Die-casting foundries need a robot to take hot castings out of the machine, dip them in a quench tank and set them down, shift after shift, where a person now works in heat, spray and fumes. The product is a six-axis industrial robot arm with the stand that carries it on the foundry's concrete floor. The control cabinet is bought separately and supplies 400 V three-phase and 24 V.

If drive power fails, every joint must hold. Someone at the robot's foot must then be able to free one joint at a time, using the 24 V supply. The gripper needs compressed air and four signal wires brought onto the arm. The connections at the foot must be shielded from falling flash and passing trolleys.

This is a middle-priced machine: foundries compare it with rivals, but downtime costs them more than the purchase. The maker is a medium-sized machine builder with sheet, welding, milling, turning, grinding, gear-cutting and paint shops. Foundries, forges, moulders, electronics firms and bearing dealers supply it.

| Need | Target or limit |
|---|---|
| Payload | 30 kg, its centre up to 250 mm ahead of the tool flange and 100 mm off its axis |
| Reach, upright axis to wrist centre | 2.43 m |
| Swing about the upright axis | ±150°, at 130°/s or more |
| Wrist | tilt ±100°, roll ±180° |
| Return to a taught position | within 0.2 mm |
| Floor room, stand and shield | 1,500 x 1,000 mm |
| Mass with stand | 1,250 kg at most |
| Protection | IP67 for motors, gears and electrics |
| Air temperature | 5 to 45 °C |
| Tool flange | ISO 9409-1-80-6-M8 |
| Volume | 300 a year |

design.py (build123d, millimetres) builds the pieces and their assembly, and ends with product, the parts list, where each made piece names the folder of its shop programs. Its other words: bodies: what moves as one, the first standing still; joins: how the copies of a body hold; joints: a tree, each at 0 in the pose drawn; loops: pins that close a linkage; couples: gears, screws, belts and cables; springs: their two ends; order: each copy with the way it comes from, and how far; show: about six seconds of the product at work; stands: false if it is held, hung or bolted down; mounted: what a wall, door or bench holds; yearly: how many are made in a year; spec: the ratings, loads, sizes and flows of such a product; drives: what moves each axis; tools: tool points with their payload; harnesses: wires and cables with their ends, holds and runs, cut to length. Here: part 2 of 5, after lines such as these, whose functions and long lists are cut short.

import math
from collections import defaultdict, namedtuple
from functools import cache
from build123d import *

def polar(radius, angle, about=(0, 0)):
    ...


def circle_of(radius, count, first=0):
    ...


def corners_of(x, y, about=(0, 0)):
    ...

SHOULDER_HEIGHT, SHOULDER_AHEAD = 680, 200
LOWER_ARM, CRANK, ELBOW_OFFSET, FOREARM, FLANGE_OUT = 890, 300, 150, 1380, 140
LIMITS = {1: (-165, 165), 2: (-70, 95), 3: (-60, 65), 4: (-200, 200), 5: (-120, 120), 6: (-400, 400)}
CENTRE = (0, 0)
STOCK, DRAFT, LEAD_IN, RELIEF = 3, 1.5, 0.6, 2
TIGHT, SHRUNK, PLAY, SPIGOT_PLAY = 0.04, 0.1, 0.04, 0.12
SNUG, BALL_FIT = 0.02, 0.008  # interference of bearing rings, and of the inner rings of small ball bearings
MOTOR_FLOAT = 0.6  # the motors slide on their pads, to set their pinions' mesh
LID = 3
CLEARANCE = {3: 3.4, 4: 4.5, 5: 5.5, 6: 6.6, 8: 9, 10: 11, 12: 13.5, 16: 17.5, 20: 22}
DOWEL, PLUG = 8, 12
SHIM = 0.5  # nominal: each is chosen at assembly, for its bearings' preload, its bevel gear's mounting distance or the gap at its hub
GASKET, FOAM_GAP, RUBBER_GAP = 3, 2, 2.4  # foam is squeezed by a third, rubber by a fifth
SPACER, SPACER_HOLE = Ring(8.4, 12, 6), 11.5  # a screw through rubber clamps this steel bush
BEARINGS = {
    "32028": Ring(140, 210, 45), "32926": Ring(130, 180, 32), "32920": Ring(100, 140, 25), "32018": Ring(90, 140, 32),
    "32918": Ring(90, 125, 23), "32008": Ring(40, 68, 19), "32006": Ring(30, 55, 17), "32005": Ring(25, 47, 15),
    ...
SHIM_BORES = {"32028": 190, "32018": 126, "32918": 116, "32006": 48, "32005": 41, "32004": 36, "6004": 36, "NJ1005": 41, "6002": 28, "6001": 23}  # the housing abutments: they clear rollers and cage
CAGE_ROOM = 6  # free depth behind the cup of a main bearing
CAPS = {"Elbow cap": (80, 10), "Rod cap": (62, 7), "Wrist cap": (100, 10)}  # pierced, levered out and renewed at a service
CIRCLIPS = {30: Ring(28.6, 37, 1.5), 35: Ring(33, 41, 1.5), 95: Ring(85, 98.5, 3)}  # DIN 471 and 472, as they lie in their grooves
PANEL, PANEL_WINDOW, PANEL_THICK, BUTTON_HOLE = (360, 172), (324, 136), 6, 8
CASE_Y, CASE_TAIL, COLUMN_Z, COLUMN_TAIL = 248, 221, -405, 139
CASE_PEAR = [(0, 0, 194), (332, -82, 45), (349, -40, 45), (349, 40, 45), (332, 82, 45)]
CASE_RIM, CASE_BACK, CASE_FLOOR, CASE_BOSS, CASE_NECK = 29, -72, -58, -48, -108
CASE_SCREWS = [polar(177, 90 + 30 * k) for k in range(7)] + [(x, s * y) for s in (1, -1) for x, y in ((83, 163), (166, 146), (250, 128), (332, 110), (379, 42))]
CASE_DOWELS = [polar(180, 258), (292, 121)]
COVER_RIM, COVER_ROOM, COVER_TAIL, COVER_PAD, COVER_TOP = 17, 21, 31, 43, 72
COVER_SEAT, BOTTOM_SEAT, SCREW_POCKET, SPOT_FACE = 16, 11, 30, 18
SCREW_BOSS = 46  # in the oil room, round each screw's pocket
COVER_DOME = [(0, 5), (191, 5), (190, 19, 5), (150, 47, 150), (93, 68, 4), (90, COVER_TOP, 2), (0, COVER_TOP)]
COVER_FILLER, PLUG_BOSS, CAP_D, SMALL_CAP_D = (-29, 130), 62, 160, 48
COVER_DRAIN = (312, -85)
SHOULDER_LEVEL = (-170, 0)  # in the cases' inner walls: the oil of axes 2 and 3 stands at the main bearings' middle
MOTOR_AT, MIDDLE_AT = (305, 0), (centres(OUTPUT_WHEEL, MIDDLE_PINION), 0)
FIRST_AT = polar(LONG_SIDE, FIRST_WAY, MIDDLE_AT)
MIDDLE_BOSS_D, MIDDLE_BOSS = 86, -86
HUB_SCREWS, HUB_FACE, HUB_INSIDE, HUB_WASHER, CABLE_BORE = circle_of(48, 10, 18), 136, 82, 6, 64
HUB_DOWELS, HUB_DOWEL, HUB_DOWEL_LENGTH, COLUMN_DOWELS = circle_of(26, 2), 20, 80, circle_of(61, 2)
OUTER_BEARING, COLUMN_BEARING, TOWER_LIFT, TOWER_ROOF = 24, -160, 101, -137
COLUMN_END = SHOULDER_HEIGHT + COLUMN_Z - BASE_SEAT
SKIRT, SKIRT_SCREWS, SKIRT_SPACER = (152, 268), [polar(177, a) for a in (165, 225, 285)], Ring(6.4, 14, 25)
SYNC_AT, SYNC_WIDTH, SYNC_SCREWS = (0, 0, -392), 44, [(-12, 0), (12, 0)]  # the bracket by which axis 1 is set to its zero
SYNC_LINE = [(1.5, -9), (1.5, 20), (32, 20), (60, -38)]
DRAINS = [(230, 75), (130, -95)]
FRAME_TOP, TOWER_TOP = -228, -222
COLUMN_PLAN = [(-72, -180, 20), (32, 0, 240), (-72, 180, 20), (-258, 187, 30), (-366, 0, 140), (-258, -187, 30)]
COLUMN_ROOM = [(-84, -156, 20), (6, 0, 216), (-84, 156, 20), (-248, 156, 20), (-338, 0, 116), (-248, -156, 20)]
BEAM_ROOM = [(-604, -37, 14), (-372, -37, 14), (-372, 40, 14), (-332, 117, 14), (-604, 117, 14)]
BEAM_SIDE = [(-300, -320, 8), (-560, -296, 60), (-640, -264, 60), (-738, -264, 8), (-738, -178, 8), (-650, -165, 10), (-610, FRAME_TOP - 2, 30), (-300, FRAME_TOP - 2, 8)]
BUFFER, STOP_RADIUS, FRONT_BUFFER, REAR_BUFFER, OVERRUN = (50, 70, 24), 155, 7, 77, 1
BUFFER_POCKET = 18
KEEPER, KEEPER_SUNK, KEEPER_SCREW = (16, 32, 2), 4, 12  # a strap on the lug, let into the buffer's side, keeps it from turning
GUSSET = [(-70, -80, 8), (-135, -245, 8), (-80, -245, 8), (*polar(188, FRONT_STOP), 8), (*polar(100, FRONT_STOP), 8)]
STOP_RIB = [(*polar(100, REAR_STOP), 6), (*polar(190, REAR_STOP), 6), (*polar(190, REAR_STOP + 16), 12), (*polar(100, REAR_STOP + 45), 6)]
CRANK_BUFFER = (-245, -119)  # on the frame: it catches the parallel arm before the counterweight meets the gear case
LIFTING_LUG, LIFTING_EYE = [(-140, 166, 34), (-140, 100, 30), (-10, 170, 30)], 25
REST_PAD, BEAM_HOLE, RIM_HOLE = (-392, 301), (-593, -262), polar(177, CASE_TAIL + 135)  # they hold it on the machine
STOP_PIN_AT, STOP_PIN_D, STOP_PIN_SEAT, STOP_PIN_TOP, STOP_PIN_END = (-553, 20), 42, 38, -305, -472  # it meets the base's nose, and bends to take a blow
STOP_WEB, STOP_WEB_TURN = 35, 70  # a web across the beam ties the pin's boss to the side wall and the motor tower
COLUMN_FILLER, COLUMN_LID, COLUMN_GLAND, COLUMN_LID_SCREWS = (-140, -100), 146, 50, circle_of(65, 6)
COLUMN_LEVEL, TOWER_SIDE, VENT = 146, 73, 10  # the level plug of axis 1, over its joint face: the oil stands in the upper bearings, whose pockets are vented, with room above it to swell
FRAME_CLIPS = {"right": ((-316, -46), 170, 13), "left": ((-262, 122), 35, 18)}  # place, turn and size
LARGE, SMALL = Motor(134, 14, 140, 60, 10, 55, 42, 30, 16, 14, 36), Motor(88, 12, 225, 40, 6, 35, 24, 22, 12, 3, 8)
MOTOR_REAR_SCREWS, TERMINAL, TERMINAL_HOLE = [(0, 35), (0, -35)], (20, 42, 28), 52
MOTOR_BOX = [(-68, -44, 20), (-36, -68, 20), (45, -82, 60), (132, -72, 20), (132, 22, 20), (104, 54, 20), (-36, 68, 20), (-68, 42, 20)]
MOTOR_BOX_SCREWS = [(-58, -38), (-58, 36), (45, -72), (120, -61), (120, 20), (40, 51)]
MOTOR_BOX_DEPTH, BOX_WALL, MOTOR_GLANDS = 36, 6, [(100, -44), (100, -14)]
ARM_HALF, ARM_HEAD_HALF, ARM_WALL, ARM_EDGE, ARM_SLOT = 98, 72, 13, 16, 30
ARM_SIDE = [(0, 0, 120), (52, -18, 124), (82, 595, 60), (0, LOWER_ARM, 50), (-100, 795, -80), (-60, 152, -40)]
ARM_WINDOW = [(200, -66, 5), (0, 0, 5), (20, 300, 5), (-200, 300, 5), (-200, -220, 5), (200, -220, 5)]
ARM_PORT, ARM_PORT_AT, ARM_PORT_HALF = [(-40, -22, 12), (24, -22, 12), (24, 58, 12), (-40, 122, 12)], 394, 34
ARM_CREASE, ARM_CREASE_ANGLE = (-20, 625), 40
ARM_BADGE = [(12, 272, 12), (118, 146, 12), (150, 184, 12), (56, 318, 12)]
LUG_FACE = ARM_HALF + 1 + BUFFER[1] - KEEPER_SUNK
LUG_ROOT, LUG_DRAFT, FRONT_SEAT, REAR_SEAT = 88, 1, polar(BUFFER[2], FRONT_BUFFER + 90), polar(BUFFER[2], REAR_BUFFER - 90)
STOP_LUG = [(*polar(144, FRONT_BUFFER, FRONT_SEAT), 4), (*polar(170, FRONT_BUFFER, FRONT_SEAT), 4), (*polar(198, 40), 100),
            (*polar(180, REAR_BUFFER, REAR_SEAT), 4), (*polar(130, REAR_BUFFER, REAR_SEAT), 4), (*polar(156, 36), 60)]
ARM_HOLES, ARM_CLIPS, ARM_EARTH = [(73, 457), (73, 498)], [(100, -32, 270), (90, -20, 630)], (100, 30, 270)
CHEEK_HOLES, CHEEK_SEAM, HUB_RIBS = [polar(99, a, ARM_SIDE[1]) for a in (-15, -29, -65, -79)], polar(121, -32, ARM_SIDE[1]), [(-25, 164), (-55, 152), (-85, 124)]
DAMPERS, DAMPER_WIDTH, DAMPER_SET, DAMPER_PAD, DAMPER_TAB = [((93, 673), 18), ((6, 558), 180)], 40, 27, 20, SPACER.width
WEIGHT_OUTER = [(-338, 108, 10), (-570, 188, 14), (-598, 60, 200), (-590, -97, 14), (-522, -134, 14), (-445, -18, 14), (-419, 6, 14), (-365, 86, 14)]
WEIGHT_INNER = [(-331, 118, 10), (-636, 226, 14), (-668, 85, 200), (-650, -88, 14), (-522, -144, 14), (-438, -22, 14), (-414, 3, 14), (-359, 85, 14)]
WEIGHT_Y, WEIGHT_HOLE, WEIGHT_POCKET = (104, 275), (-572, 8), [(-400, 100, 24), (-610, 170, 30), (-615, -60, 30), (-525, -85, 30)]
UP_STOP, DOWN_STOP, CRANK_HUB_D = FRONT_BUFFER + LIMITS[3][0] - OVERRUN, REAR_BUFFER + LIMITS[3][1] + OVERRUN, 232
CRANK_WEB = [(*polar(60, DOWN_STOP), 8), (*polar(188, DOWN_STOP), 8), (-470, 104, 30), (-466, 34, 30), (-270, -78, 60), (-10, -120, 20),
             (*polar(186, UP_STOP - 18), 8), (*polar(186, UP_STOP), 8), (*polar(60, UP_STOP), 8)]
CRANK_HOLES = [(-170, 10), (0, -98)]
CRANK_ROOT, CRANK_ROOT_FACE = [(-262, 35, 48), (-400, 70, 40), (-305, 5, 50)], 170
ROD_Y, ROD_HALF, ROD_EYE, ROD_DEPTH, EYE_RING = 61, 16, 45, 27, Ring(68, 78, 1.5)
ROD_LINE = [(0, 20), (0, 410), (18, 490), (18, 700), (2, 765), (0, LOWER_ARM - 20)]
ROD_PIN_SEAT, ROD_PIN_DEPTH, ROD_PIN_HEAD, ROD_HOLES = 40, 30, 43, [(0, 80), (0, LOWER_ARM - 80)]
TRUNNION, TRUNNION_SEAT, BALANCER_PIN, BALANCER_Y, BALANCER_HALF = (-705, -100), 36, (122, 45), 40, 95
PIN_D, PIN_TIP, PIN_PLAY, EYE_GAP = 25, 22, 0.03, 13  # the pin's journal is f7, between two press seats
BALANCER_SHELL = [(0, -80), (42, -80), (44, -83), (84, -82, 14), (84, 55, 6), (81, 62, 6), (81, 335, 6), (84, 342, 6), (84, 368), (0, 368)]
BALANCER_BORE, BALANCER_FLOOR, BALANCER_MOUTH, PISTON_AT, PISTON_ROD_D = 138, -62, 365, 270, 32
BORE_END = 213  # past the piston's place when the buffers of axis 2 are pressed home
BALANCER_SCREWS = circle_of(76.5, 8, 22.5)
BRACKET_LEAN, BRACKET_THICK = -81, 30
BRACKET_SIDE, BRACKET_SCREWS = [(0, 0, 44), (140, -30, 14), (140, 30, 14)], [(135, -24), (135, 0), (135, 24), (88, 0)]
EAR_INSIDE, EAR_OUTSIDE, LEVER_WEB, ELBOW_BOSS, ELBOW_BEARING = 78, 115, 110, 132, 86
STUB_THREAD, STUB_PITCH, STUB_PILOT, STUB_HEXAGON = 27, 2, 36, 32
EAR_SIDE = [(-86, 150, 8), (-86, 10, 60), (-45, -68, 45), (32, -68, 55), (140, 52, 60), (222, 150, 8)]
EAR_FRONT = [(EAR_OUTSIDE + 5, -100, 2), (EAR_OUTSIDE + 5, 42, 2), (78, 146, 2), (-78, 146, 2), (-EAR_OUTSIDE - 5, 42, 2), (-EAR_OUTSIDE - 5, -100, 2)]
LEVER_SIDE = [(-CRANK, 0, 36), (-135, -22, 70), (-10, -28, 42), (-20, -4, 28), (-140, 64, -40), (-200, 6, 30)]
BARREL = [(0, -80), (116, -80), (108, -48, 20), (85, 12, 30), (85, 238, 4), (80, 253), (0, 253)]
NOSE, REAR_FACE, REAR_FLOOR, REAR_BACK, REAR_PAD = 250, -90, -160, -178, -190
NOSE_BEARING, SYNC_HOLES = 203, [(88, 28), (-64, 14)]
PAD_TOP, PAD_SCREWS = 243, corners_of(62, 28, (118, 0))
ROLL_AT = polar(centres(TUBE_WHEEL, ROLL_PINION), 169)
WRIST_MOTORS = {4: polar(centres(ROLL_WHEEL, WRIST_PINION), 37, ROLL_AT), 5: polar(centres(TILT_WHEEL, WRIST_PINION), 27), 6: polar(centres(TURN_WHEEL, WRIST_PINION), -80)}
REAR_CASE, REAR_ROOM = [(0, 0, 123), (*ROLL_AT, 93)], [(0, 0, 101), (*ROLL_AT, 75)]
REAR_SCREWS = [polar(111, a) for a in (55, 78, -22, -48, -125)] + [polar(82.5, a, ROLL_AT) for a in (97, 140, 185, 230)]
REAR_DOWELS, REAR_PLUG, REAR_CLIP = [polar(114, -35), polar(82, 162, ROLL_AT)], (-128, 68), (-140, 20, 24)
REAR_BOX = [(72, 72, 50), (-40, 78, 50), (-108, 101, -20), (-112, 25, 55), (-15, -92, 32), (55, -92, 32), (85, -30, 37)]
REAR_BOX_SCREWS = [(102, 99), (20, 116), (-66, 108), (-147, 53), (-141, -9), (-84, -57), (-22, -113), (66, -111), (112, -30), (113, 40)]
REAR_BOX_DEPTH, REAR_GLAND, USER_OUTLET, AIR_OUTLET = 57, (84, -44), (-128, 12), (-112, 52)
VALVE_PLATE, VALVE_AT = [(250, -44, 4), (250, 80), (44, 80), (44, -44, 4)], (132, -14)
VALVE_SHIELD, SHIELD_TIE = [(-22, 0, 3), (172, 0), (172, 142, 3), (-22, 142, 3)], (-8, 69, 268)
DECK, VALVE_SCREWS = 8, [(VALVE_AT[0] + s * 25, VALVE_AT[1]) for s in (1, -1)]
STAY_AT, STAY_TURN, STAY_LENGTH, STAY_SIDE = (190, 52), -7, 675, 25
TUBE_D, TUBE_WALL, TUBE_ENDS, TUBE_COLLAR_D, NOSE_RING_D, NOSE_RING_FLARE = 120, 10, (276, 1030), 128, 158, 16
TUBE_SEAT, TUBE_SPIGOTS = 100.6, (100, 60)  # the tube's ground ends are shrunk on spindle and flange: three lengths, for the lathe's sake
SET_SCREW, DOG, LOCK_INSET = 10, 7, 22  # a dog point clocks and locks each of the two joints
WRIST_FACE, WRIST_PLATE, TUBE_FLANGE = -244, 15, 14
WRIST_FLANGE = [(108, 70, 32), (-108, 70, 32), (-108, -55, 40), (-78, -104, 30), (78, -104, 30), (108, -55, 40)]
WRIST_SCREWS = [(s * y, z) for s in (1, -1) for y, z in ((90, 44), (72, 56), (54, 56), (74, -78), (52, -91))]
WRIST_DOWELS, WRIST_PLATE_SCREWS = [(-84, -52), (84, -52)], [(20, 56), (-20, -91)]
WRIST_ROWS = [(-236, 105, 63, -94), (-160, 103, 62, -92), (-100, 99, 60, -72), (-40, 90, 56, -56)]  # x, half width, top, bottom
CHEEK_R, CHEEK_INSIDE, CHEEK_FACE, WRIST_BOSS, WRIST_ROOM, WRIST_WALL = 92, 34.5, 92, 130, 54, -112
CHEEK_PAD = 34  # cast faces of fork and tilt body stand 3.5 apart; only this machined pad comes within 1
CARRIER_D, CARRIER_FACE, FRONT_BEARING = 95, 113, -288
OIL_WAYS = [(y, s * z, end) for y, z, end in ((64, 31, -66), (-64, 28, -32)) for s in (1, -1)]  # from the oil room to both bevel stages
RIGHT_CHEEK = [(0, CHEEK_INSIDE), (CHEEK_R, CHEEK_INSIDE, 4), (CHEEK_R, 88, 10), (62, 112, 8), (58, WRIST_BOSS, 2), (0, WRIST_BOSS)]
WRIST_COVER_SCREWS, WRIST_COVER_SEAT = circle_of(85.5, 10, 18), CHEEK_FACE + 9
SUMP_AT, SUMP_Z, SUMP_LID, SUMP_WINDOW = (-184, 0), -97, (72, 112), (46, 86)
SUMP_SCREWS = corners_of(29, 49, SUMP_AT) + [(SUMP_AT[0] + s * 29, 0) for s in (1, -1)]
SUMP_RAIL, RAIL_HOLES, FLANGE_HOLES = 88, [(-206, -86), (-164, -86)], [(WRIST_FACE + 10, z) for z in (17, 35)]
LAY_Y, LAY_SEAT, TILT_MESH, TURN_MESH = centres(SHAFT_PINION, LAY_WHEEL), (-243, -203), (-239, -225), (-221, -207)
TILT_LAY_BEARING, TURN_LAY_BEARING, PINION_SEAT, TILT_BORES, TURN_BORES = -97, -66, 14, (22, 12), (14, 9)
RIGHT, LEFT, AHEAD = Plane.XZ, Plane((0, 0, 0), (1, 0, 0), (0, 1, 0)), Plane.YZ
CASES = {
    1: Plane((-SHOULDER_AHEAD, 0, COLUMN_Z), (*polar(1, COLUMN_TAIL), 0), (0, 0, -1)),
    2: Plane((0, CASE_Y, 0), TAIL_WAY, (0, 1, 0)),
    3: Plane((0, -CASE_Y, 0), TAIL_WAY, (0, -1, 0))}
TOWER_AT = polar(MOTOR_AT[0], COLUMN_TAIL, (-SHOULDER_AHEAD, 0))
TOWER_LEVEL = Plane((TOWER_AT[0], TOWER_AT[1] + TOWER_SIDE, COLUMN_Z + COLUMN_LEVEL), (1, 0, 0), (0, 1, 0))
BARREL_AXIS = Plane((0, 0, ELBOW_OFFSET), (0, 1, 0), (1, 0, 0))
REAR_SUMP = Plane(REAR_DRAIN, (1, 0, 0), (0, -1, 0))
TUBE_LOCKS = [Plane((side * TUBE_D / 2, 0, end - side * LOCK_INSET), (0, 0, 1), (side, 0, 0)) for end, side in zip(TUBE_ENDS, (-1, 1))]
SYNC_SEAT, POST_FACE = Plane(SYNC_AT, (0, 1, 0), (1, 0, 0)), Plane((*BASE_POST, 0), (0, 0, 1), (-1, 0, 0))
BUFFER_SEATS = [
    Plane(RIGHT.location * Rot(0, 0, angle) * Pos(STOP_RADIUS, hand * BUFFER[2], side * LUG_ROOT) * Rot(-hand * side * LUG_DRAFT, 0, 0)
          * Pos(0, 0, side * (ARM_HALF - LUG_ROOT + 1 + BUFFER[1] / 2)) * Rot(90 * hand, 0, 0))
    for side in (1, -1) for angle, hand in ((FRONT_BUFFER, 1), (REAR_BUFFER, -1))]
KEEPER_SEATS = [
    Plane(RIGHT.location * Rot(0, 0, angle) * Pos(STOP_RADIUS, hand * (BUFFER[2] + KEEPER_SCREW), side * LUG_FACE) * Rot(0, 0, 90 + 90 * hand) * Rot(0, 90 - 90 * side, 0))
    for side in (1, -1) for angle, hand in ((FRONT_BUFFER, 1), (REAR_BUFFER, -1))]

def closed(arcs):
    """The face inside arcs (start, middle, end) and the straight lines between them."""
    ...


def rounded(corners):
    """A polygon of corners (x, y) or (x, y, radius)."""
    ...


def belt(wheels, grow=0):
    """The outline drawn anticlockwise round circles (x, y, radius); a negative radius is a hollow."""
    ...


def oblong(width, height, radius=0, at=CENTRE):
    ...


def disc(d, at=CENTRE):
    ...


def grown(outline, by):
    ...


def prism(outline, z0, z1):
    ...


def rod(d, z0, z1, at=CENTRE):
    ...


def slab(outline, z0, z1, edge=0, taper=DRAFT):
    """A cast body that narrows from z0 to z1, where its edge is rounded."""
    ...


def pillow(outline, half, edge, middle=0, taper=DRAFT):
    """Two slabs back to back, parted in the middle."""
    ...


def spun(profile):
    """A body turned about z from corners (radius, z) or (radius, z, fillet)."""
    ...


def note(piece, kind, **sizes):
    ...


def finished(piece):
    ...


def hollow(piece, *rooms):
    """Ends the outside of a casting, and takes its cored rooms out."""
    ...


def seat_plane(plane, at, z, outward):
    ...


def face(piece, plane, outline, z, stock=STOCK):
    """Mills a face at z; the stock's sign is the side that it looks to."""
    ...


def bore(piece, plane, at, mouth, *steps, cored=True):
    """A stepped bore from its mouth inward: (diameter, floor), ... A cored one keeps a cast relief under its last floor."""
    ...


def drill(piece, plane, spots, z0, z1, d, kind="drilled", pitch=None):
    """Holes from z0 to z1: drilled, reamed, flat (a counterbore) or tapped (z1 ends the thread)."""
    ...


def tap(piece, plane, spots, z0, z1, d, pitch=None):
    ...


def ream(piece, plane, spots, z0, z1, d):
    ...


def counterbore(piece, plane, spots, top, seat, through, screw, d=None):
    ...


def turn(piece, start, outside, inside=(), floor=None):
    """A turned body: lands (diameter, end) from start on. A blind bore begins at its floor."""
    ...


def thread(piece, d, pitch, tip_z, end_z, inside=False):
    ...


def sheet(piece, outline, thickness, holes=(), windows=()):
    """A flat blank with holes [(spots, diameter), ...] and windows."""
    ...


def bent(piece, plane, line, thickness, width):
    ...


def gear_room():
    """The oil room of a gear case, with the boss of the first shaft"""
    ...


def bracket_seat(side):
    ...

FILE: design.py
def make_frame():
    column, top = CASES[1], COLUMN_Z - FRAME_TOP
    inner, neck = CASE_Y + CASE_BACK, CASE_Y + CASE_NECK
    with BuildPart() as column_room:
        add(gear_room())
        add(column.to_local_coords(slab(rounded(COLUMN_ROOM), COLUMN_Z + 40, FRAME_TOP - 16, 12, 1)))
        add(slab(disc(178), top, COLUMN_BEARING + 34, 4, 3), mode=Mode.SUBTRACT)
        add(slab(belt([(*FIRST_AT, 54), (*MOTOR_AT, 32)]), -30, TOWER_ROOF, 4, 1))
        for side in (1, -1):  # windows through the boss, to the top of the upper main bearing
            add(column.to_local_coords(slab(oblong(2 * VENT, 44, 4, (-SHOULDER_AHEAD, side * 78)), COLUMN_Z - COLUMN_BEARING - VENT, COLUMN_Z - COLUMN_BEARING + CAGE_ROOM - 1)))
        for start, end, mouth, depth in ((FIRST_AT, MOTOR_AT, TOWER_ROOF, 12), (MIDDLE_AT, (110, 0), CASE_FLOOR, 17)):  # vents of the lay shafts' upper bearings
            add(slab(belt([(*start, VENT / 2), (*end, VENT / 2)]), mouth + 1, mouth - depth - RELIEF - 1))
    with BuildPart() as p:
        add(column * slab(belt(CASE_PEAR), STOCK, CASE_BACK, 10))
        add(slab(rounded(COLUMN_PLAN), COLUMN_Z - STOCK, FRAME_TOP, 10, 1))
        add(column * slab(disc(136, FIRST_AT), CASE_BACK + 14, top + 3, 8, 1))
        add(slab(oblong(LARGE.side + 4, LARGE.side + 16, 12, TOWER_AT), COLUMN_Z + 52, TOWER_TOP + STOCK, 0, 1))
        beam = RIGHT * pillow(rounded(BEAM_SIDE), BALANCER_HALF - 2, 6, -BALANCER_Y, 0)
        add(beam - AHEAD * prism(oblong(140, 100, 22, (BALANCER_Y, -182)), -760, -590))
        add(slab(oblong(72, 50, 3, REST_PAD), COLUMN_Z + 1, COLUMN_Z - CASE_BACK - 1, 0, 0))  # it rests on this on the machine
        add(slab(disc(65, STOP_PIN_AT), FRAME_TOP - 10, STOP_PIN_TOP))
        add(SYNC_SEAT * slab(oblong(SYNC_WIDTH + 4, 24, 3, (0, 2)), -12, 0, 0, 0))
        add([case * slab(disc(MIDDLE_BOSS_D, MIDDLE_AT), CASE_BACK + 2, MIDDLE_BOSS, 4) for case in CASES.values()])
        for side, case in ((1, CASES[2]), (-1, CASES[3])):
            add(case * slab(belt(CASE_PEAR), STOCK, CASE_BACK, 10))
            add(case * slab(disc(236), CASE_BACK + 2, CASE_NECK, 6))
            add(RIGHT * slab(rounded(GUSSET), -side * (inner + 2), -side * (neck + 3), 5))
            add(RIGHT * slab(rounded(STOP_RIB), -side * (inner + 8), -side * (neck + 1), 2, 0))
            add(RIGHT * pillow(belt(LIFTING_LUG), 14, 5, -side * 222))
            add(bracket_seat(side) * slab(oblong(80, 80, 8, (113, 0)), -20, STOCK, 0, 0))
        beam_room = slab(rounded(BEAM_ROOM), COLUMN_Z - CASE_BACK + 2, FRAME_TOP - 18, 8)
        beam_room -= [rod(66, COLUMN_Z, 0, STOP_PIN_AT), column * rod(138, 0, top, FIRST_AT), column * rod(MIDDLE_BOSS_D + 2, 0, MIDDLE_BOSS - 1, MIDDLE_AT)]
        beam_room -= Pos(*STOP_PIN_AT) * Rot(0, 0, STOP_WEB_TURN) * slab(oblong(260, STOP_WEB), FRAME_TOP, COLUMN_Z)
        hollow(p, column * column_room.part, CASES[2] * gear_room(), CASES[3] * gear_room(), beam_room)
        for axis, case in CASES.items():
            face(p, case, belt(CASE_PEAR, 30 if axis == 1 else 2), 0)
            bore(p, case, MIDDLE_AT, CASE_FLOOR, (55 - SNUG, CASE_FLOOR - 17))
            mouth = TOWER_ROOF if axis == 1 else CASE_BOSS
            bore(p, case, FIRST_AT, mouth, (40 - SNUG, mouth - 12))
            if axis == 1:
                bore(p, case, CENTRE, COLUMN_BEARING + 34, (140 - SNUG, COLUMN_BEARING), (SHIM_BORES["32018"], COLUMN_BEARING - CAGE_ROOM), (110, top - 1))
            else:
                bore(p, case, CENTRE, CASE_FLOOR, (180 - SNUG, CASE_FLOOR - 32), (168, CASE_NECK + 15), (160, CASE_NECK + 3), (136, CASE_NECK - 1))
            tap(p, case, CASE_SCREWS, 0, -22, 10)
            ream(p, case, CASE_DOWELS, 0, -12, DOWEL)
        face(p, Plane.XY, oblong(LARGE.side + 6, LARGE.side + 18, 0, TOWER_AT), TOWER_TOP)
        bore(p, Plane.XY, TOWER_AT, TOWER_TOP, (LARGE.spigot + MOTOR_FLOAT, TOWER_TOP - 8), (50, COLUMN_Z - TOWER_ROOF - 1))
        tap(p, Plane.XY, corners_of(LARGE.spread, LARGE.spread, TOWER_AT), TOWER_TOP, TOWER_TOP - 19, 10)
        for side in (1, -1):
            face(p, bracket_seat(side), oblong(84, 84, 0, (113, 0)), 0)
            tap(p, bracket_seat(side), BRACKET_SCREWS, 0, -23, 12)
            drill(p, RIGHT, [LIFTING_LUG[0][:2]], side * 238, side * 206, LIFTING_EYE)
            drill(p, RIGHT, [RIM_HOLE], side * CASE_Y, side * (CASE_Y - 8), 16)
            drill(p, RIGHT, [RIM_HOLE], side * CASE_Y, side * inner, DOWEL)
            drill(p, RIGHT, [BEAM_HOLE], side * BALANCER_HALF - BALANCER_Y, side * 56 - BALANCER_Y, DOWEL)
            tap(p, RIGHT, [SHOULDER_LEVEL], side * (CASE_Y + CASE_FLOOR), side * (inner - 4), PLUG)
        drill(p, Plane.XY, [STOP_PIN_AT], STOP_PIN_TOP, FRAME_TOP, STOP_PIN_SEAT)
        tap(p, Plane.XY, [COLUMN_FILLER], FRAME_TOP, FRAME_TOP - 22, PLUG)
        drill(p, TOWER_LEVEL, [CENTRE], 1, 22 - TOWER_SIDE, 8)
        tap(p, TOWER_LEVEL, [CENTRE], 1, -12, PLUG)
        tap(p, Plane.XY, [at for at, *_ in FRAME_CLIPS.values()], FRAME_TOP, FRAME_TOP - 10, 6)
        tap(p, Plane((-SHOULDER_AHEAD, 0, 0)), COLUMN_LID_SCREWS, FRAME_TOP, FRAME_TOP - 9, 5)
        tap(p, SYNC_SEAT, SYNC_SCREWS, 0, -10, 6)
        tap(p, Plane.XY, [CRANK_BUFFER], FRAME_TOP, FRAME_TOP - 20, 8)
    return finished(p)


def cover_room():
    """A cover's share of the oil room"""
    with BuildPart(mode=Mode.PRIVATE) as room:
        add(slab(belt(CASE_PEAR, -CASE_RIM), -STOCK - 5, COVER_ROOM, 3))
        add([slab(disc(SCREW_BOSS, at), COVER_ROOM + 1, -STOCK - 6) for at in CASE_SCREWS], mode=Mode.SUBTRACT)
    return room.part


def on_rim(at, grow):
    """The place on a cover's outline that is nearest to a screw."""
    return tuple(belt(CASE_PEAR, grow).outer_wire().closest_points(at)[0])[:2]


def handed(at, up):
    return at[0], up * at[1]


@cache
def plain_gear_cover():
    """One casting serves both sides."""
    cap_screws = circle_of(89, 3, 60)
    with BuildPart() as room:
        add(cover_room())
        add(spun([(0, 10), (150, 10), (150, 30, 6), (88, 54, 6), (84, OUTER_BEARING - 2), (0, OUTER_BEARING - 2)]))
        add(rod(80, COVER_ROOM, COVER_TOP, MIDDLE_AT), mode=Mode.SUBTRACT)
    with BuildPart() as p:
        add(slab(belt(CASE_PEAR), -STOCK, COVER_RIM, 3))
        add(slab(belt(CASE_PEAR, -5), COVER_RIM - 1, COVER_TAIL, 0, 55))
        add(spun(COVER_DOME))
        add([slab(belt([(*at, SCREW_POCKET / 2), (*on_rim(at, 4), SCREW_POCKET / 2 + 2)], 1), COVER_PAD + 2, COVER_RIM + 0.5, 2, 2) for at in CASE_SCREWS], mode=Mode.SUBTRACT)  # the screws' pockets open to the rim
        add(slab(oblong(LARGE.side - 2, LARGE.side + 6, 14, MOTOR_AT), 12, COVER_PAD + STOCK))
        add(slab(belt([(*MIDDLE_AT, 42), (250, 0, 48)]), 20, COVER_PAD - 2, 3))
        add(slab(disc(72, MIDDLE_AT), 20, COVER_PAD + 6, 3))
        add(slab(disc(60, FIRST_AT), 20, COVER_PAD - 2, 4))
        add([slab(disc(38, handed(COVER_FILLER, side)), 30, PLUG_BOSS, 3) for side in (1, -1)])
        add([slab(disc(17, at), 55, COVER_TOP + 1, 2) for at in cap_screws])
        hollow(p, room.part)
        face(p, Plane.XY, belt(CASE_PEAR, 2), 0, -STOCK)
        face(p, Plane.XY, oblong(LARGE.side + 4, LARGE.side + 10, 0, MOTOR_AT), COVER_PAD)
        bore(p, Plane.XY, CENTRE, OUTER_BEARING - 2, (140 - SNUG, OUTER_BEARING + 32 + SHIM), (SHIM_BORES["32018"], COVER_TOP - 4))
        bore(p, Plane.XY, CENTRE, COVER_TOP, (CAP_D, COVER_TOP - 8))
        bore(p, Plane.XY, MIDDLE_AT, COVER_ROOM, (55 - SNUG, COVER_ROOM + 17 + SHIM), (SMALL_CAP_D, COVER_PAD + 7))
        bore(p, Plane.XY, FIRST_AT, COVER_ROOM, (40 - SNUG, COVER_ROOM + 12))
        bore(p, Plane.XY, MOTOR_AT, COVER_PAD, (LARGE.spigot + MOTOR_FLOAT, COVER_PAD - 6), (LARGE.nose_d + 6, COVER_ROOM - 1), cored=False)
        counterbore(p, Plane.XY, CASE_SCREWS, COVER_PAD + 1, COVER_SEAT, 0, 10, SPOT_FACE)
        ream(p, Plane.XY, CASE_DOWELS, 0, 32, DOWEL)
        tap(p, Plane.XY, corners_of(LARGE.spread, LARGE.spread, MOTOR_AT), COVER_PAD, COVER_PAD - 14, 10)
        tap(p, Plane.XY, cap_screws, COVER_TOP + 1, COVER_TOP - 8, 6)
    return p


def make_gear_cover(up=-1):
    """The boss that comes uppermost is tapped for the filler, and the tail's low corner for the drain."""
    plain = plain_gear_cover()
    with BuildPart() as p:
        add(plain.part)
        p.features = defaultdict(list, {kind: list(notes) for kind, notes in plain.features.items()})
        tap(p, Plane.XY, [handed(COVER_FILLER, up)], PLUG_BOSS, 30, PLUG)
        tap(p, Plane.XY, [handed(COVER_DRAIN, up)], COVER_TAIL, COVER_ROOM - 4, PLUG)
    return finished(p)


def make_left_gear_cover():
    return make_gear_cover(up=1)


def make_bottom_cover():
    hub_end = COLUMN_END - 12
    with BuildPart() as p:
        add(slab(belt(CASE_PEAR), -STOCK, COVER_TAIL - 1, 5))
        add(spun([(0, 20), (150, 20), (124, 48, 20), (120, 76, 8), (96, hub_end + STOCK), (0, hub_end + STOCK)]))
        add([slab(disc(d, at), 20, height, 4) for d, at, height in ((84, MIDDLE_AT, 48), (64, FIRST_AT, 40))])
        add([slab(disc(28, on_rim(at, -2)), COVER_TAIL, BOTTOM_SEAT + 1, 0, 3) for at in CASE_SCREWS], mode=Mode.SUBTRACT)  # the screws' pockets open to the rim
        hollow(p, cover_room())
        face(p, Plane.XY, belt(CASE_PEAR, 2), 0, -STOCK)
        face(p, Plane.XY, disc(216), hub_end)
        bore(p, Plane.XY, CENTRE, COVER_ROOM, (210 - SNUG, OUTER_BEARING + 45 + SHIM), (SHIM_BORES["32028"], OUTER_BEARING + 45 + CAGE_ROOM), (170, hub_end + STOCK / 2))
        bore(p, Plane.XY, MIDDLE_AT, COVER_ROOM, (55 - SNUG, COVER_ROOM + 17 + SHIM))
        bore(p, Plane.XY, FIRST_AT, COVER_ROOM, (40 - SNUG, COVER_ROOM + 12))
        counterbore(p, Plane.XY, CASE_SCREWS, COVER_TAIL, BOTTOM_SEAT, 0, 10, SPOT_FACE)
        ream(p, Plane.XY, CASE_DOWELS, 0, 32, DOWEL)
        tap(p, Plane.XY, SKIRT_SCREWS, COVER_TAIL - 1, COVER_TAIL - 15, 6)
        tap(p, Plane.XY, DRAINS, COVER_TAIL - 1, COVER_ROOM - 4, PLUG)
    return finished(p)


def make_skirt_plate():
    with BuildPart() as p:
        sheet(p, closed([[polar(radius, a) for a in (145, 225, 305)][::way] for radius, way in zip(SKIRT, (-1, 1))]), 5, [(SKIRT_SCREWS, CLEARANCE[6])])
    return finished(p)


def connection_box(piece, outline, depth, lid_screws, motors):
    """A shallow cast box on the back of motors, open toward +z."""
    with BuildPart(mode=Mode.PRIVATE) as room:
        add(slab(grown(outline, -BOX_WALL), depth + STOCK + 5, BOX_WALL, 3))
        add([rod(14, 0, depth + STOCK, at) for at in lid_screws], mode=Mode.SUBTRACT)
        add([rod(TERMINAL_HOLE, -RELIEF, BOX_WALL + 1, at) for at in motors])
    add(slab(outline, depth + STOCK, 0, 4))
    hollow(piece, room.part)
    face(piece, Plane.XY, grown(outline, 2), depth)
    tap(piece, Plane.XY, lid_screws, depth, depth - 10, 4)
    drill(piece, Plane.XY, [(x + dx, y + dy) for x, y in motors for dx, dy in MOTOR_REAR_SCREWS], 0, BOX_WALL, CLEARANCE[5])


def box_gasket(outline, lid_screws):
    window = grown(outline, -BOX_WALL) - [disc(14, at) for at in lid_screws]
    with BuildPart() as p:
        sheet(p, outline, GASKET, [(lid_screws, CLEARANCE[4])], [window])
    return finished(p)


def make_motor_box():
    with BuildPart() as p:
        connection_box(p, rounded(MOTOR_BOX), MOTOR_BOX_DEPTH, MOTOR_BOX_SCREWS, [CENTRE])
        tap(p, Plane.XY, MOTOR_GLANDS, 0, BOX_WALL + 3, 20, 1.5)
    return finished(p)


def make_motor_gasket():
    return box_gasket(rounded(MOTOR_BOX), MOTOR_BOX_SCREWS)


def make_motor_lid():
    with BuildPart() as p:
        sheet(p, rounded(MOTOR_BOX), LID, [(MOTOR_BOX_SCREWS, CLEARANCE[4])])
    return finished(p)


def make_sync_bracket():
    with BuildPart() as p:
        bent(p, Plane((SYNC_WIDTH / 2, 0, 0), (0, 0, 1), (-1, 0, 0)), SYNC_LINE, LID, SYNC_WIDTH)
        drill(p, Plane.XY, SYNC_SCREWS, 0, LID, CLEARANCE[6])
    return finished(p)


def make_column_gasket():
    with BuildPart() as p:
        sheet(p, disc(COLUMN_LID), GASKET, [(COLUMN_LID_SCREWS, CLEARANCE[5]), ([CENTRE], 112)])
    return finished(p)


def make_column_lid():  # with its gland it shuts the column's bore, and so the base
    with BuildPart() as p:
        turn(p, 0, [(COLUMN_LID, PANEL_THICK)], [(COLUMN_GLAND - 1.6, PANEL_THICK)])
        thread(p, COLUMN_GLAND, 1.5, PANEL_THICK, -1, inside=True)
        drill(p, Plane.XY, COLUMN_LID_SCREWS, PANEL_THICK, 0, CLEARANCE[5])
    return finished(p)


def make_shoulder_buffer():
    length, width, height = BUFFER
    with BuildPart() as p:
        add(pillow(oblong(length, width, 6), height / 2, 2, height / 2, 10))
        for side, end in ((side, end) for side in (1, -1) for end in (-1, height + 1)):
            add(slab(oblong(KEEPER[0] + 1.5, 2 * KEEPER_SUNK + 2, at=(0, side * width / 2)), end, height / 2), mode=Mode.SUBTRACT)
        add([rod(SPACER_HOLE, 0, height), rod(BUFFER_POCKET, SPACER.width, height)], mode=Mode.SUBTRACT)
    return finished(p)


def make_buffer_keeper():
    width, length, thickness = KEEPER
    with BuildPart() as p:
        sheet(p, oblong(width, length, 3, (0, (length - width) / 2)), thickness, [([CENTRE], CLEARANCE[6])])
    return finished(p)


# ======== Lower arm, parallel arm, tie rod and balancer
def hub_holes(piece, case):
    """Two dowels centre and clock an arm on its shaft, and ten screws clamp it on a friction shim."""
    span = (HUB_FACE - SHIM - CASE_Y, HUB_INSIDE - CASE_Y - 1)
    drill(piece, case, HUB_SCREWS, *span, CLEARANCE[16])
    ream(piece, case, HUB_DOWELS, *span, HUB_DOWEL)


def make_lower_arm():
    inside, elbow = ARM_HALF - ARM_WALL, (0, LOWER_ARM)
    along = polar(1, ARM_CREASE_ANGLE)
    crease = Plane((ARM_CREASE[0], 0, ARM_CREASE[1]), (0, 1, 0), (along[0], 0, along[1]))
    with BuildPart() as room:
        add(RIGHT * pillow(belt(ARM_SIDE, -ARM_WALL), inside, 8, taper=0))
        add(crease * prism(rounded([(inside + 1, -900), (inside + 1, -14), (ARM_HEAD_HALF - ARM_WALL, 34), (ARM_HEAD_HALF - ARM_WALL, 115), (ARM_SLOT - 1, 140),
                                    (1 - ARM_SLOT, 140), (ARM_WALL - ARM_HEAD_HALF, 115), (ARM_WALL - ARM_HEAD_HALF, 34), (-inside - 1, -14), (-inside - 1, -900)]), -900, 500), mode=Mode.INTERSECT)
        add(RIGHT * slab(disc(200), ARM_HALF, HUB_INSIDE - 5, 3), mode=Mode.SUBTRACT)
        add(RIGHT * slab(disc(156), -ARM_HALF, STOCK - HUB_INSIDE), mode=Mode.SUBTRACT)
        add([Rot(0, -a, 0) * prism(rounded([(82, inside + 1), (82, inside - 1), (rim, 69), (rim, inside + 1)]), -4, 4) for a, rim in HUB_RIBS], mode=Mode.SUBTRACT)
        pin_lug = belt([(*BALANCER_PIN, 26), (170, 55, 36)])
        add([RIGHT * prism(pin_lug, -BALANCER_Y - y0, -BALANCER_Y - y1) for y0, y1 in ((EYE_GAP, 50), (-EYE_GAP, -33))], mode=Mode.SUBTRACT)
        add([AHEAD * slab(disc(34, (y, z)), 170, x, 2) for x, y, z in ARM_CLIPS + [ARM_EARTH]], mode=Mode.SUBTRACT)
    with BuildPart() as p:
        add(RIGHT * pillow(belt(ARM_SIDE), ARM_HALF, ARM_EDGE))
        for side in (1, -1):
            narrowing = [(side * (ARM_HALF + 6), -10), (side * ARM_HEAD_HALF, 42, 20), (side * ARM_HEAD_HALF, 400), (side * (ARM_HALF + 6), 400)]
            add(crease * prism(rounded(narrowing), -200, 500), mode=Mode.SUBTRACT)
            add(RIGHT * slab(disc(70, elbow), -side * (ARM_HEAD_HALF - 2), -side * (ARM_HEAD_HALF + 1 + STOCK)))
            add(RIGHT * slab(rounded(ARM_BADGE), side * (ARM_HALF - 4), side * (ARM_HALF + 2), 1))
            add(RIGHT * slab(grown(rounded(ARM_BADGE), -5), side * (ARM_HALF + 3), side * (ARM_HALF + 0.5)), mode=Mode.SUBTRACT)
            add(RIGHT * slab(rounded(STOP_LUG), side * LUG_ROOT, side * LUG_FACE, 2, LUG_DRAFT))
        add(LEFT * spun([(0, 90), (104, 90), (102, 122, 8), (84, HUB_FACE + STOCK), (0, HUB_FACE + STOCK)]))
        add(RIGHT * pillow(disc(10, CHEEK_SEAM), ARM_HALF - ARM_EDGE - 2, 0))
        fork = RIGHT * pillow(rounded([(x, y, 32) for x, y, _ in ARM_WINDOW]), 68, 28, taper=0)
        cable_slot = AHEAD * prism(oblong(2 * ARM_SLOT, 400, 20, (0, 805)), -80, 30)
        front_slot = AHEAD * prism(oblong(2 * ARM_SLOT, 300, 20, (0, 865)), 20, 140)
        rod_relief = RIGHT * prism(oblong(80, 200, 10, (-128, 0)), 40, ROD_Y + ROD_HALF + 2)
        port = pillow(rounded(ARM_PORT), ARM_PORT_HALF, 10, ARM_PORT_AT, taper=0)
        hollow(p, room.part, fork, port, rod_relief, cable_slot, front_slot, LEFT * rod(CABLE_BORE, 60, HUB_INSIDE + RELIEF))
        face(p, RIGHT, disc(190), SHIM - HUB_FACE, -STOCK - SHIM)
        face(p, RIGHT, disc(157), -HUB_INSIDE)
        bore(p, RIGHT, CENTRE, ARM_HALF, (175 - SNUG, HUB_INSIDE), (165, HUB_INSIDE - 6))
        hub_holes(p, CASES[2])
        ream(p, RIGHT, [BALANCER_PIN], -ARM_HALF, -BALANCER_Y - EYE_GAP + 3, PIN_D)
        ream(p, RIGHT, [BALANCER_PIN], EYE_GAP - BALANCER_Y, -4, PIN_TIP)
        for side in (1, -1):
            face(p, RIGHT, disc(74, elbow), side * (ARM_HEAD_HALF + 1), side * STOCK)
            bore(p, RIGHT, elbow, side * (ARM_HEAD_HALF + 1), (STUB_PILOT, side * 58), cored=False)
            tap(p, RIGHT, [elbow], side * 58, side * (ARM_SLOT - 6), STUB_THREAD, STUB_PITCH)
            tap(p, RIGHT, ARM_HOLES + [at for at, _ in DAMPERS], side * ARM_HALF, side * (inside - 3), 8)
        for seat in BUFFER_SEATS:
            tap(p, seat, [CENTRE], 0, -15, 8)
        for seat in KEEPER_SEATS:
            tap(p, seat, [CENTRE], 0, -11, 6)
        tap(p, RIGHT, CHEEK_HOLES, ARM_HALF, inside - 4, 8)
        for x, y, z in ARM_CLIPS + [ARM_EARTH]:
            tap(p, AHEAD, [(y, z)], x, x + 13, 6)
    return finished(p)


def make_elbow_damper():
    """A pad across the arm that catches the upper arm or the tie rod beyond the buffers; x points away from the arm."""
    outer = ARM_HALF + DAMPER_TAB
    half = [(-20, ARM_HALF), (-20, outer), (DAMPER_SET + DAMPER_TAB, outer, 18), (DAMPER_SET + DAMPER_TAB, 80, 3), (DAMPER_SET + DAMPER_PAD, 76, 3)]
    section = [(DAMPER_SET, ARM_HALF, 14)] + half
    with BuildPart() as p:
        extrude(rounded(section + [(x, -y, *r) for x, y, *r in section[::-1]]), DAMPER_WIDTH / 2, both=True)
        fillet(p.edges().filter_by(Axis.Y).group_by(Axis.X)[0], 14)
        hollow(p)
        for side in (1, -1):
            drill(p, RIGHT, [CENTRE], side * outer, side * ARM_HALF, SPACER_HOLE)
    return finished(p)


def rod_pin_seat(piece, mouth, cored):
    bore(piece, RIGHT, (-CRANK, 0), mouth, (ROD_PIN_HEAD + 1, EAR_INSIDE + ROD_PIN_DEPTH), (ROD_PIN_SEAT, EAR_INSIDE - STOCK / 2), cored=cored)

def make_parallel_arm():
    inner, outer = WEIGHT_Y
    pin = (-CRANK, 0)
    with BuildPart() as p:
        loft([RIGHT.offset(inner) * rounded(WEIGHT_INNER), RIGHT.offset(outer) * rounded(WEIGHT_OUTER)], ruled=True)
        fillet(p.faces().sort_by(Axis.Y)[0].edges(), 8)
        add(RIGHT * slab(rounded(CRANK_WEB), inner, HUB_FACE - 2, 5))
        add(RIGHT * slab(disc(CRANK_HUB_D), inner, HUB_FACE - 3, 5))
        add(RIGHT * slab(belt(CRANK_ROOT), inner, CRANK_ROOT_FACE, 10))
        add(RIGHT * slab(disc(134), inner, HUB_FACE + STOCK))
        add(RIGHT * slab(disc(152), inner, HUB_INSIDE - STOCK))
        add(RIGHT * slab(disc(76, pin), inner, EAR_INSIDE - STOCK))
        add(RIGHT * slab(disc(44, WEIGHT_HOLE), outer - 1, outer + STOCK))
        hollow(p, RIGHT * slab(rounded(WEIGHT_POCKET), inner - 1, inner + 14, 10, 10))
        face(p, RIGHT, disc(48, WEIGHT_HOLE), outer)
        face(p, RIGHT, disc(140), HUB_FACE - SHIM, STOCK + SHIM)
        face(p, RIGHT, disc(160), HUB_INSIDE, -STOCK)
        face(p, RIGHT, disc(80, pin), EAR_INSIDE, -STOCK)
        journal = BEARINGS["61828"]
        note(p, "journal", plane=seat_plane(RIGHT, CENTRE, HUB_INSIDE, -1), d=journal.bore + SNUG, depth=journal.width, rough=152)
        add(RIGHT * (rod(160, HUB_INSIDE, HUB_INSIDE + journal.width) - rod(journal.bore + SNUG, 0, HUB_FACE)), mode=Mode.SUBTRACT)
        rod_pin_seat(p, CRANK_ROOT_FACE, cored=True)
        hub_holes(p, CASES[3])
        drill(p, RIGHT, CRANK_HOLES, HUB_FACE, inner, DOWEL)  # they hold it on the machine
        drill(p, RIGHT, [WEIGHT_HOLE], outer, outer - 50, 25)
    return finished(p)


def make_tie_rod():
    def band(half, line):
        return rounded([(x + s * half, y, 5 if k in (0, len(line) - 1) else 80) for s in (1, -1) for k, (x, y) in list(enumerate(line))[::s]])
    eyes = [CENTRE, (0, LOWER_ARM)]
    with BuildPart() as p:
        add(pillow(band(ROD_DEPTH, ROD_LINE), ROD_HALF - 1, 3))
        add([pillow(disc(2 * ROD_EYE, at), ROD_HALF + STOCK, 0) for at in eyes])
        for side in (1, -1):
            add(slab(band(ROD_DEPTH - 9, [(0, 62)] + ROD_LINE[1:-1] + [(0, LOWER_ARM - 62)]), side * ROD_HALF, side * 6, 2, 8), mode=Mode.SUBTRACT)
        hollow(p)
        for at in eyes:
            for side in (1, -1):
                face(p, Plane.XY, disc(2 * ROD_EYE + 4, at), side * ROD_HALF, side * STOCK)
            bore(p, Plane.XY, at, -ROD_HALF, (62 - SNUG, ROD_HALF - 5), (50, ROD_HALF + STOCK / 2))
            note(p, "ring", plane=seat_plane(Plane.XY, at, ROD_HALF, 1), ring=EYE_RING)
            add(prism(disc(EYE_RING.outside, at) - disc(EYE_RING.bore, at), ROD_HALF - EYE_RING.width, ROD_HALF), mode=Mode.SUBTRACT)
        drill(p, Plane.XY, ROD_HOLES, 6, -6, 6)  # they hold it on the machine
    return finished(p)


def make_balancer_housing():
    with BuildPart() as p:
        add(spun(BALANCER_SHELL))
        add(RIGHT * pillow(disc(80), BALANCER_HALF + 2, 0))
        add(AHEAD * spun([(0, -60), (28, -60), (25, -91, 5), (0, -93)]))
        hollow(p, spun([(0, BALANCER_FLOOR), (BALANCER_BORE / 2 - STOCK, BALANCER_FLOOR, 2), (BALANCER_BORE / 2 - STOCK, BALANCER_MOUTH + 120), (0, BALANCER_MOUTH + 120)]))
        face(p, Plane.XY, disc(175), BALANCER_MOUTH)
        bore(p, Plane.XY, CENTRE, BALANCER_MOUTH, (BALANCER_BORE, BORE_END), cored=False)
        tap(p, Plane.XY, BALANCER_SCREWS, BALANCER_MOUTH, BALANCER_MOUTH - 17, 6)
        for side in (1, -1):
            face(p, RIGHT, disc(80), side * (BALANCER_HALF - 1), side * STOCK)
            bore(p, RIGHT, CENTRE, side * (BALANCER_HALF - 1), (TRUNNION_SEAT, side * 72), cored=False)
    return finished(p)


def make_balancer_bracket():
    with BuildPart() as p:
        add(slab(belt(BRACKET_SIDE), -STOCK, BRACKET_THICK, 5))
        add(slab(disc(76), 10, BRACKET_THICK + 12, 4))
        add(slab(disc(60), BRACKET_THICK + 13, BRACKET_THICK + 10, 0, 10), mode=Mode.SUBTRACT)
        add(slab(oblong(64, 56, 10, (82, 0)), BRACKET_THICK + 1, BRACKET_THICK - 7, 3, 10), mode=Mode.SUBTRACT)
        hollow(p)
        face(p, Plane.XY, belt(BRACKET_SIDE, 2), 0, -STOCK)
        bore(p, Plane.XY, CENTRE, 0, (55 - SNUG, 21))
        counterbore(p, Plane.XY, BRACKET_SCREWS, BRACKET_THICK, 20, 0, 12)
    return finished(p)


# ======== Upper arm
def make_arm_housing():
    pin = (-CRANK, 0)
    with BuildPart() as fork:
        add(RIGHT * pillow(rounded(EAR_SIDE), EAR_OUTSIDE, 6, taper=0))
        add(AHEAD * prism(rounded(EAR_FRONT), -100, 260), mode=Mode.INTERSECT)
        for side in (1, -1):  # the hollows behind the front ribs
            add(AHEAD * prism(rounded([(side * 118, 56), (side * 118, 150), (side * 70, 150), (side * 74, 104, 10)]), -100, 135), mode=Mode.SUBTRACT)
        add(AHEAD * prism(oblong(2 * EAR_INSIDE, 200, 22, (0, -32)), -100, 260), mode=Mode.SUBTRACT)
        add(RIGHT * slab(belt(LEVER_SIDE), EAR_INSIDE + 1, EAR_OUTSIDE + 1, 6))
        add(RIGHT * slab(belt(LEVER_SIDE, -16), EAR_OUTSIDE + 2, LEVER_WEB, 3, 10), mode=Mode.SUBTRACT)
        add(RIGHT * slab(disc(68, pin), EAR_INSIDE + 4, EAR_INSIDE - STOCK))
        add([RIGHT * slab(disc(102), side * 100, side * ELBOW_BOSS, 4) for side in (1, -1)])
    with BuildPart() as p:
        add(BARREL_AXIS * spun(BARREL))
        add(BARREL_AXIS * slab(belt(REAR_CASE), REAR_FACE - STOCK, REAR_FACE + 34, 22, 4))
        add(fork.part)
        add([slab(disc(28, at), 205, PAD_TOP, 2, 5) for at in PAD_SCREWS])
        add(RIGHT * pillow(oblong(30, 30, 4, (218, ELBOW_OFFSET + 16)), 88, 2, taper=0))
        hollow(p, BARREL_AXIS * spun([(0, -67), (54, -67), (54, -58), (73, -45, 6), (71, 180, 8), (60, 192), (60, NOSE_BEARING), (0, NOSE_BEARING)]))
        face(p, BARREL_AXIS, belt(REAR_CASE, 1), REAR_FACE, -STOCK)
        face(p, BARREL_AXIS, disc(175), NOSE)
        bore(p, BARREL_AXIS, CENTRE, NOSE, (140 - SNUG, NOSE_BEARING))
        bore(p, BARREL_AXIS, CENTRE, REAR_FACE, (125 - SNUG, REAR_FACE + 23 + SHIM))
        bore(p, BARREL_AXIS, ROLL_AT, REAR_FACE, (35 - SNUG, REAR_FACE + 11))
        for side in (1, -1):
            bore(p, RIGHT, CENTRE, side * ELBOW_BOSS, (CAPS["Elbow cap"][0], side * (ELBOW_BOSS - 9)), (68 - SNUG, side * ELBOW_BEARING), (62, side * (EAR_INSIDE - 1)))
            drill(p, RIGHT, SYNC_HOLES, side * (EAR_OUTSIDE + 1), side * (EAR_INSIDE - 1), 6)  # they hold it on the machine
        face(p, RIGHT, disc(72, pin), EAR_INSIDE, -STOCK)
        rod_pin_seat(p, EAR_OUTSIDE + 1, cored=False)
        tap(p, BARREL_AXIS, REAR_SCREWS, REAR_FACE, REAR_FACE + 15, 8)
        ream(p, BARREL_AXIS, REAR_DOWELS, REAR_FACE, REAR_FACE + 14, 6)
        tap(p, Plane.XY, PAD_SCREWS, PAD_TOP, PAD_TOP - 15, 8)
    return finished(p)


def make_rear_cover():
    """The deep cover of the gears of axes 4 to 6; z runs along the tube."""
    clip = Plane((REAR_CLIP[1], REAR_CLIP[2] - ELBOW_OFFSET, REAR_CLIP[0]), (1, 0, 0), (0, -1, 0))
    with BuildPart() as p:
        add(slab(belt(REAR_CASE), REAR_FACE + STOCK, REAR_BACK, 5, 1))
        add([slab(oblong(SMALL.side + 2, SMALL.side + 2, 10, at), REAR_BACK + 12, REAR_PAD - STOCK) for at in WRIST_MOTORS.values()])
        add(clip * prism(oblong(22, 40, 4), -12, 0))
        hollow(p, slab(belt(REAR_ROOM), REAR_FACE + STOCK + 5, REAR_FLOOR, 2, 1))
        face(p, Plane.XY, belt(REAR_CASE, 2), REAR_FACE)
        face(p, Plane.XY, disc(300), REAR_PAD, -STOCK)
        bore(p, Plane.XY, ROLL_AT, REAR_FLOOR, (32 - SNUG, REAR_FLOOR - 10))
        for at in WRIST_MOTORS.values():
            bore(p, Plane.XY, at, REAR_PAD, (SMALL.spigot + MOTOR_FLOAT, REAR_FLOOR + 1), cored=False)
            tap(p, Plane.XY, corners_of(SMALL.spread, SMALL.spread, at), REAR_PAD, REAR_PAD + 15, SMALL.screw)
        counterbore(p, Plane.XY, REAR_SCREWS, REAR_BACK, REAR_BACK + 10, REAR_FACE, 8, 25)
        ream(p, Plane.XY, REAR_DOWELS, REAR_FACE, REAR_FACE - 10, 6)
        tap(p, Plane.XY, [REAR_PLUG], REAR_BACK, REAR_FLOOR + 4, PLUG)
        tap(p, REAR_SUMP, [CENTRE], 1, -26, PLUG)
        tap(p, clip, [CENTRE], 0, -12, 6)
    return finished(p)


def behind(spots):
    """Places on the tube's section, as seen from the rear."""
    return [(-x, *rest) for x, *rest in spots]


def make_rear_box():
    with BuildPart() as p:
        connection_box(p, belt(behind(REAR_BOX)[::-1]), REAR_BOX_DEPTH, behind(REAR_BOX_SCREWS), behind(WRIST_MOTORS.values()))
        for at, d, pitch in ((REAR_GLAND, 32, 1.5), (USER_OUTLET, 20, 1), (AIR_OUTLET, 12, 1)):
            tap(p, Plane.XY, behind([at]), 0, BOX_WALL + 3, d, pitch)
    return finished(p)


def make_rear_gasket():
    return box_gasket(belt(behind(REAR_BOX)[::-1]), behind(REAR_BOX_SCREWS))


def make_rear_lid():
    with BuildPart() as p:
        sheet(p, belt(behind(REAR_BOX)[::-1]), LID, [(behind(REAR_BOX_SCREWS), CLEARANCE[4])])
    return finished(p)


def make_valve_plate():
    with BuildPart() as p:
        sheet(p, rounded(VALVE_PLATE), DECK, [(PAD_SCREWS, CLEARANCE[8])])
        tap(p, Plane.XY, VALVE_SCREWS, DECK, -2, 5)
    return finished(p)


def make_valve_shield():
    with BuildPart() as p:
        sheet(p, rounded(VALVE_SHIELD), LID, [([(SHIELD_TIE[0], SHIELD_TIE[2] - PAD_TOP + s * 8) for s in (1, -1)], 6)])
    return finished(p)


def make_hose_stay():
    with BuildPart() as p:
        with BuildSketch(AHEAD):
            RectangleRounded(STAY_SIDE, STAY_SIDE, 3)
            RectangleRounded(STAY_SIDE - 4, STAY_SIDE - 4, 1, mode=Mode.SUBTRACT)
        extrude(amount=STAY_LENGTH)
    return finished(p)


def dog_hole(piece, lock):
    drill(piece, lock, [CENTRE], 0.5 - TUBE_WALL, -3 - TUBE_WALL, DOG + 0.2)


def make_forearm_tube():
    with BuildPart() as p:
        with BuildSketch(Plane.XY.offset(TUBE_ENDS[0])):
            Circle(TUBE_D / 2)
            Circle(TUBE_D / 2 - TUBE_WALL, mode=Mode.SUBTRACT)
        extrude(amount=TUBE_ENDS[1] - TUBE_ENDS[0])
        for end, inward, length in zip(TUBE_ENDS, (1, -1), TUBE_SPIGOTS):
            note(p, "seat", plane=seat_plane(Plane.XY, CENTRE, end, -inward), d=TUBE_SEAT, span=(0, length + RELIEF), inside=True)
            add(rod(TUBE_SEAT, end, end + inward * (length + RELIEF)), mode=Mode.SUBTRACT)
        for lock in TUBE_LOCKS:
            tap(p, lock, [CENTRE], 0, -TUBE_WALL - 4, SET_SCREW)
    return finished(p)


def make_tube_flange():
    front, seam = WRIST_FACE - WRIST_PLATE, TUBE_ENDS[1] - FOREARM
    back, end = front - TUBE_FLANGE, seam - TUBE_SPIGOTS[1]
    spigot, collar = TUBE_D / 2 - TUBE_WALL + STOCK, TUBE_COLLAR_D / 2
    with BuildPart() as p:
        add(slab(rounded(WRIST_FLANGE), front + STOCK, back - 2, 3))
        add(spun([(0, end - STOCK), (spigot, end - STOCK), (spigot + 1.5, seam - STOCK), (collar, seam - STOCK, 2), (collar + 1.5, back - 5, 8), (collar + 5, back - 1), (0, back - 1)]))
        hollow(p, slab(disc(76), end - STOCK - RELIEF, FRONT_BEARING - 7, 10))
        face(p, Plane.XY, grown(rounded(WRIST_FLANGE), 2), front)
        face(p, Plane.XY, disc(110), end, -STOCK)
        note(p, "journal", plane=seat_plane(Plane.XY, CENTRE, end, -1), d=TUBE_SEAT + SHRUNK, depth=TUBE_SPIGOTS[1], rough=2 * spigot + 4)
        add(rod(TUBE_COLLAR_D + 4, end, seam) - rod(TUBE_SEAT + SHRUNK, end, seam), mode=Mode.SUBTRACT)
        bore(p, Plane.XY, CENTRE, front, (55 - SNUG, FRONT_BEARING), (48, FRONT_BEARING - 8))
        drill(p, Plane.XY, WRIST_SCREWS, back - 3, back, 16, "flat")
        drill(p, Plane.XY, WRIST_SCREWS, front, back, CLEARANCE[8])
        ream(p, Plane.XY, WRIST_DOWELS, front, front - 10, DOWEL)
        dog_hole(p, Plane(Pos(0, 0, -FOREARM) * TUBE_LOCKS[1].location))
    return finished(p)


# ======== Wrist
def make_wrist_housing():
    def section(x, half, top, bottom):
        return AHEAD.offset(x) * rounded([(half, 0, 150), (half - 7, top, 34), (7 - half, top, 34), (-half, 0, 150), (12 - half, bottom, 36), (half - 12, bottom, 36)])
    rib = [(-232, 90), (-232, 108), (-70, 108), (-70, 90)]
    boss_rib = [(-96, 90), (-96, 109, 3), (-70, 109, 20), (-50, 124), (60, 124, 4), (70, 112), (90, 95, 4), (90, 80)]
    with BuildPart() as room:
        add(AHEAD * slab(belt([(LAY_Y, 0, 42), (-LAY_Y, 0, 42)]), WRIST_FACE - STOCK - 5, -196, 4, 1))
        add(AHEAD * slab(oblong(173, 92, 28), -200, WRIST_WALL, 4))
        add(prism(oblong(*SUMP_WINDOW, 8, SUMP_AT), SUMP_Z - STOCK - 5, -20))
        add(AHEAD * slab(oblong(150, 60, 26, (0, -50)), -222, -155, 8))
    with BuildPart() as p:
        loft([section(*row) for row in WRIST_ROWS], ruled=True)
        add(AHEAD * slab(rounded(WRIST_FLANGE), WRIST_FACE - STOCK, WRIST_FACE + 22, 6))
        add(RIGHT * spun(RIGHT_CHEEK))
        add(LEFT * slab(disc(2 * CHEEK_R), CHEEK_FACE + STOCK, CHEEK_INSIDE, 4, 0))
        for line, half in ((rib, 7), (boss_rib, 14)):
            add(pillow(rounded([(x, -y, *r) for x, y, *r in line]), half, 2, taper=0))
        add(slab(oblong(SUMP_LID[0] + 8, 2 * SUMP_RAIL, 6, (SUMP_AT[0] - 6, 0)), -58, SUMP_Z + 2, 3, 0))
        add(slab(oblong(SUMP_LID[0] + 2, SUMP_LID[1] + 2, 9, SUMP_AT), -70, SUMP_Z - STOCK))
        add(prism(oblong(200, 2 * CHEEK_INSIDE, 3, (20, 0)), -120, 120), mode=Mode.SUBTRACT)
        add(RIGHT * slab(disc(84), CHEEK_INSIDE + 1, CHEEK_PAD - STOCK))
        add(Rot(0, LIMITS[5][1] + 2, 0) * (AHEAD * spun([(0, 80), (33, 80), (44, 112), (66, 116), (66, 170), (0, 170)])), mode=Mode.SUBTRACT)  # room for the flange
        add(LEFT * rod(2 * CHEEK_R + 4, CHEEK_FACE + STOCK, 120), mode=Mode.SUBTRACT)
        hollow(p, room.part)
        face(p, AHEAD, grown(rounded(WRIST_FLANGE), 2), WRIST_FACE, -STOCK)
        face(p, LEFT, disc(2 * CHEEK_R + 4), CHEEK_FACE)
        face(p, Plane.XY, oblong(SUMP_LID[0] + 3, SUMP_LID[1] + 4, at=SUMP_AT), SUMP_Z, -STOCK)
        bore(p, LEFT, CENTRE, CHEEK_FACE, (158, WRIST_ROOM), (100 - SNUG, 40), (95, CHEEK_INSIDE - 1))
        bore(p, LEFT, CENTRE, STOCK + 1 - CHEEK_PAD, (86, -CHEEK_PAD), (35, -43))
        bore(p, RIGHT, CENTRE, WRIST_BOSS, (CAPS["Wrist cap"][0], WRIST_BOSS - 9), (CARRIER_D, WRIST_ROOM), (42 - SNUG, 42 - SHIM))
        ring = CIRCLIPS[CARRIER_D]
        note(p, "recess", plane=RIGHT.offset(WRIST_BOSS), d=ring.outside, depth=WRIST_BOSS - CARRIER_FACE, width=ring.width + 0.15)
        add(RIGHT * rod(ring.outside, CARRIER_FACE, CARRIER_FACE + ring.width + 0.15), mode=Mode.SUBTRACT)
        bore(p, AHEAD, (LAY_Y, 0), WRIST_WALL, (47 - SNUG, TILT_LAY_BEARING + SHIM), (36, -56))
        bore(p, AHEAD, (-LAY_Y, 0), WRIST_WALL, (32 - SNUG, TURN_LAY_BEARING + SHIM), (28, -31))
        for y, z, end in OIL_WAYS:
            drill(p, AHEAD, [(y, z)], WRIST_WALL, end, 8)
        tap(p, AHEAD, WRIST_SCREWS, WRIST_FACE, WRIST_FACE + 18, 8)
        tap(p, AHEAD, WRIST_PLATE_SCREWS, WRIST_FACE, WRIST_FACE + 13, 5)
        ream(p, AHEAD, WRIST_DOWELS, WRIST_FACE, WRIST_FACE + 17, DOWEL)
        tap(p, LEFT, WRIST_COVER_SCREWS, CHEEK_FACE, CHEEK_FACE - 13, 5)
        tap(p, Plane.XY, SUMP_SCREWS, SUMP_Z, SUMP_Z + 10, 4)
        tap(p, RIGHT, FLANGE_HOLES, 108, 102, 8)
        tap(p, RIGHT, RAIL_HOLES, SUMP_RAIL, SUMP_RAIL - 9, 6)
    return finished(p)
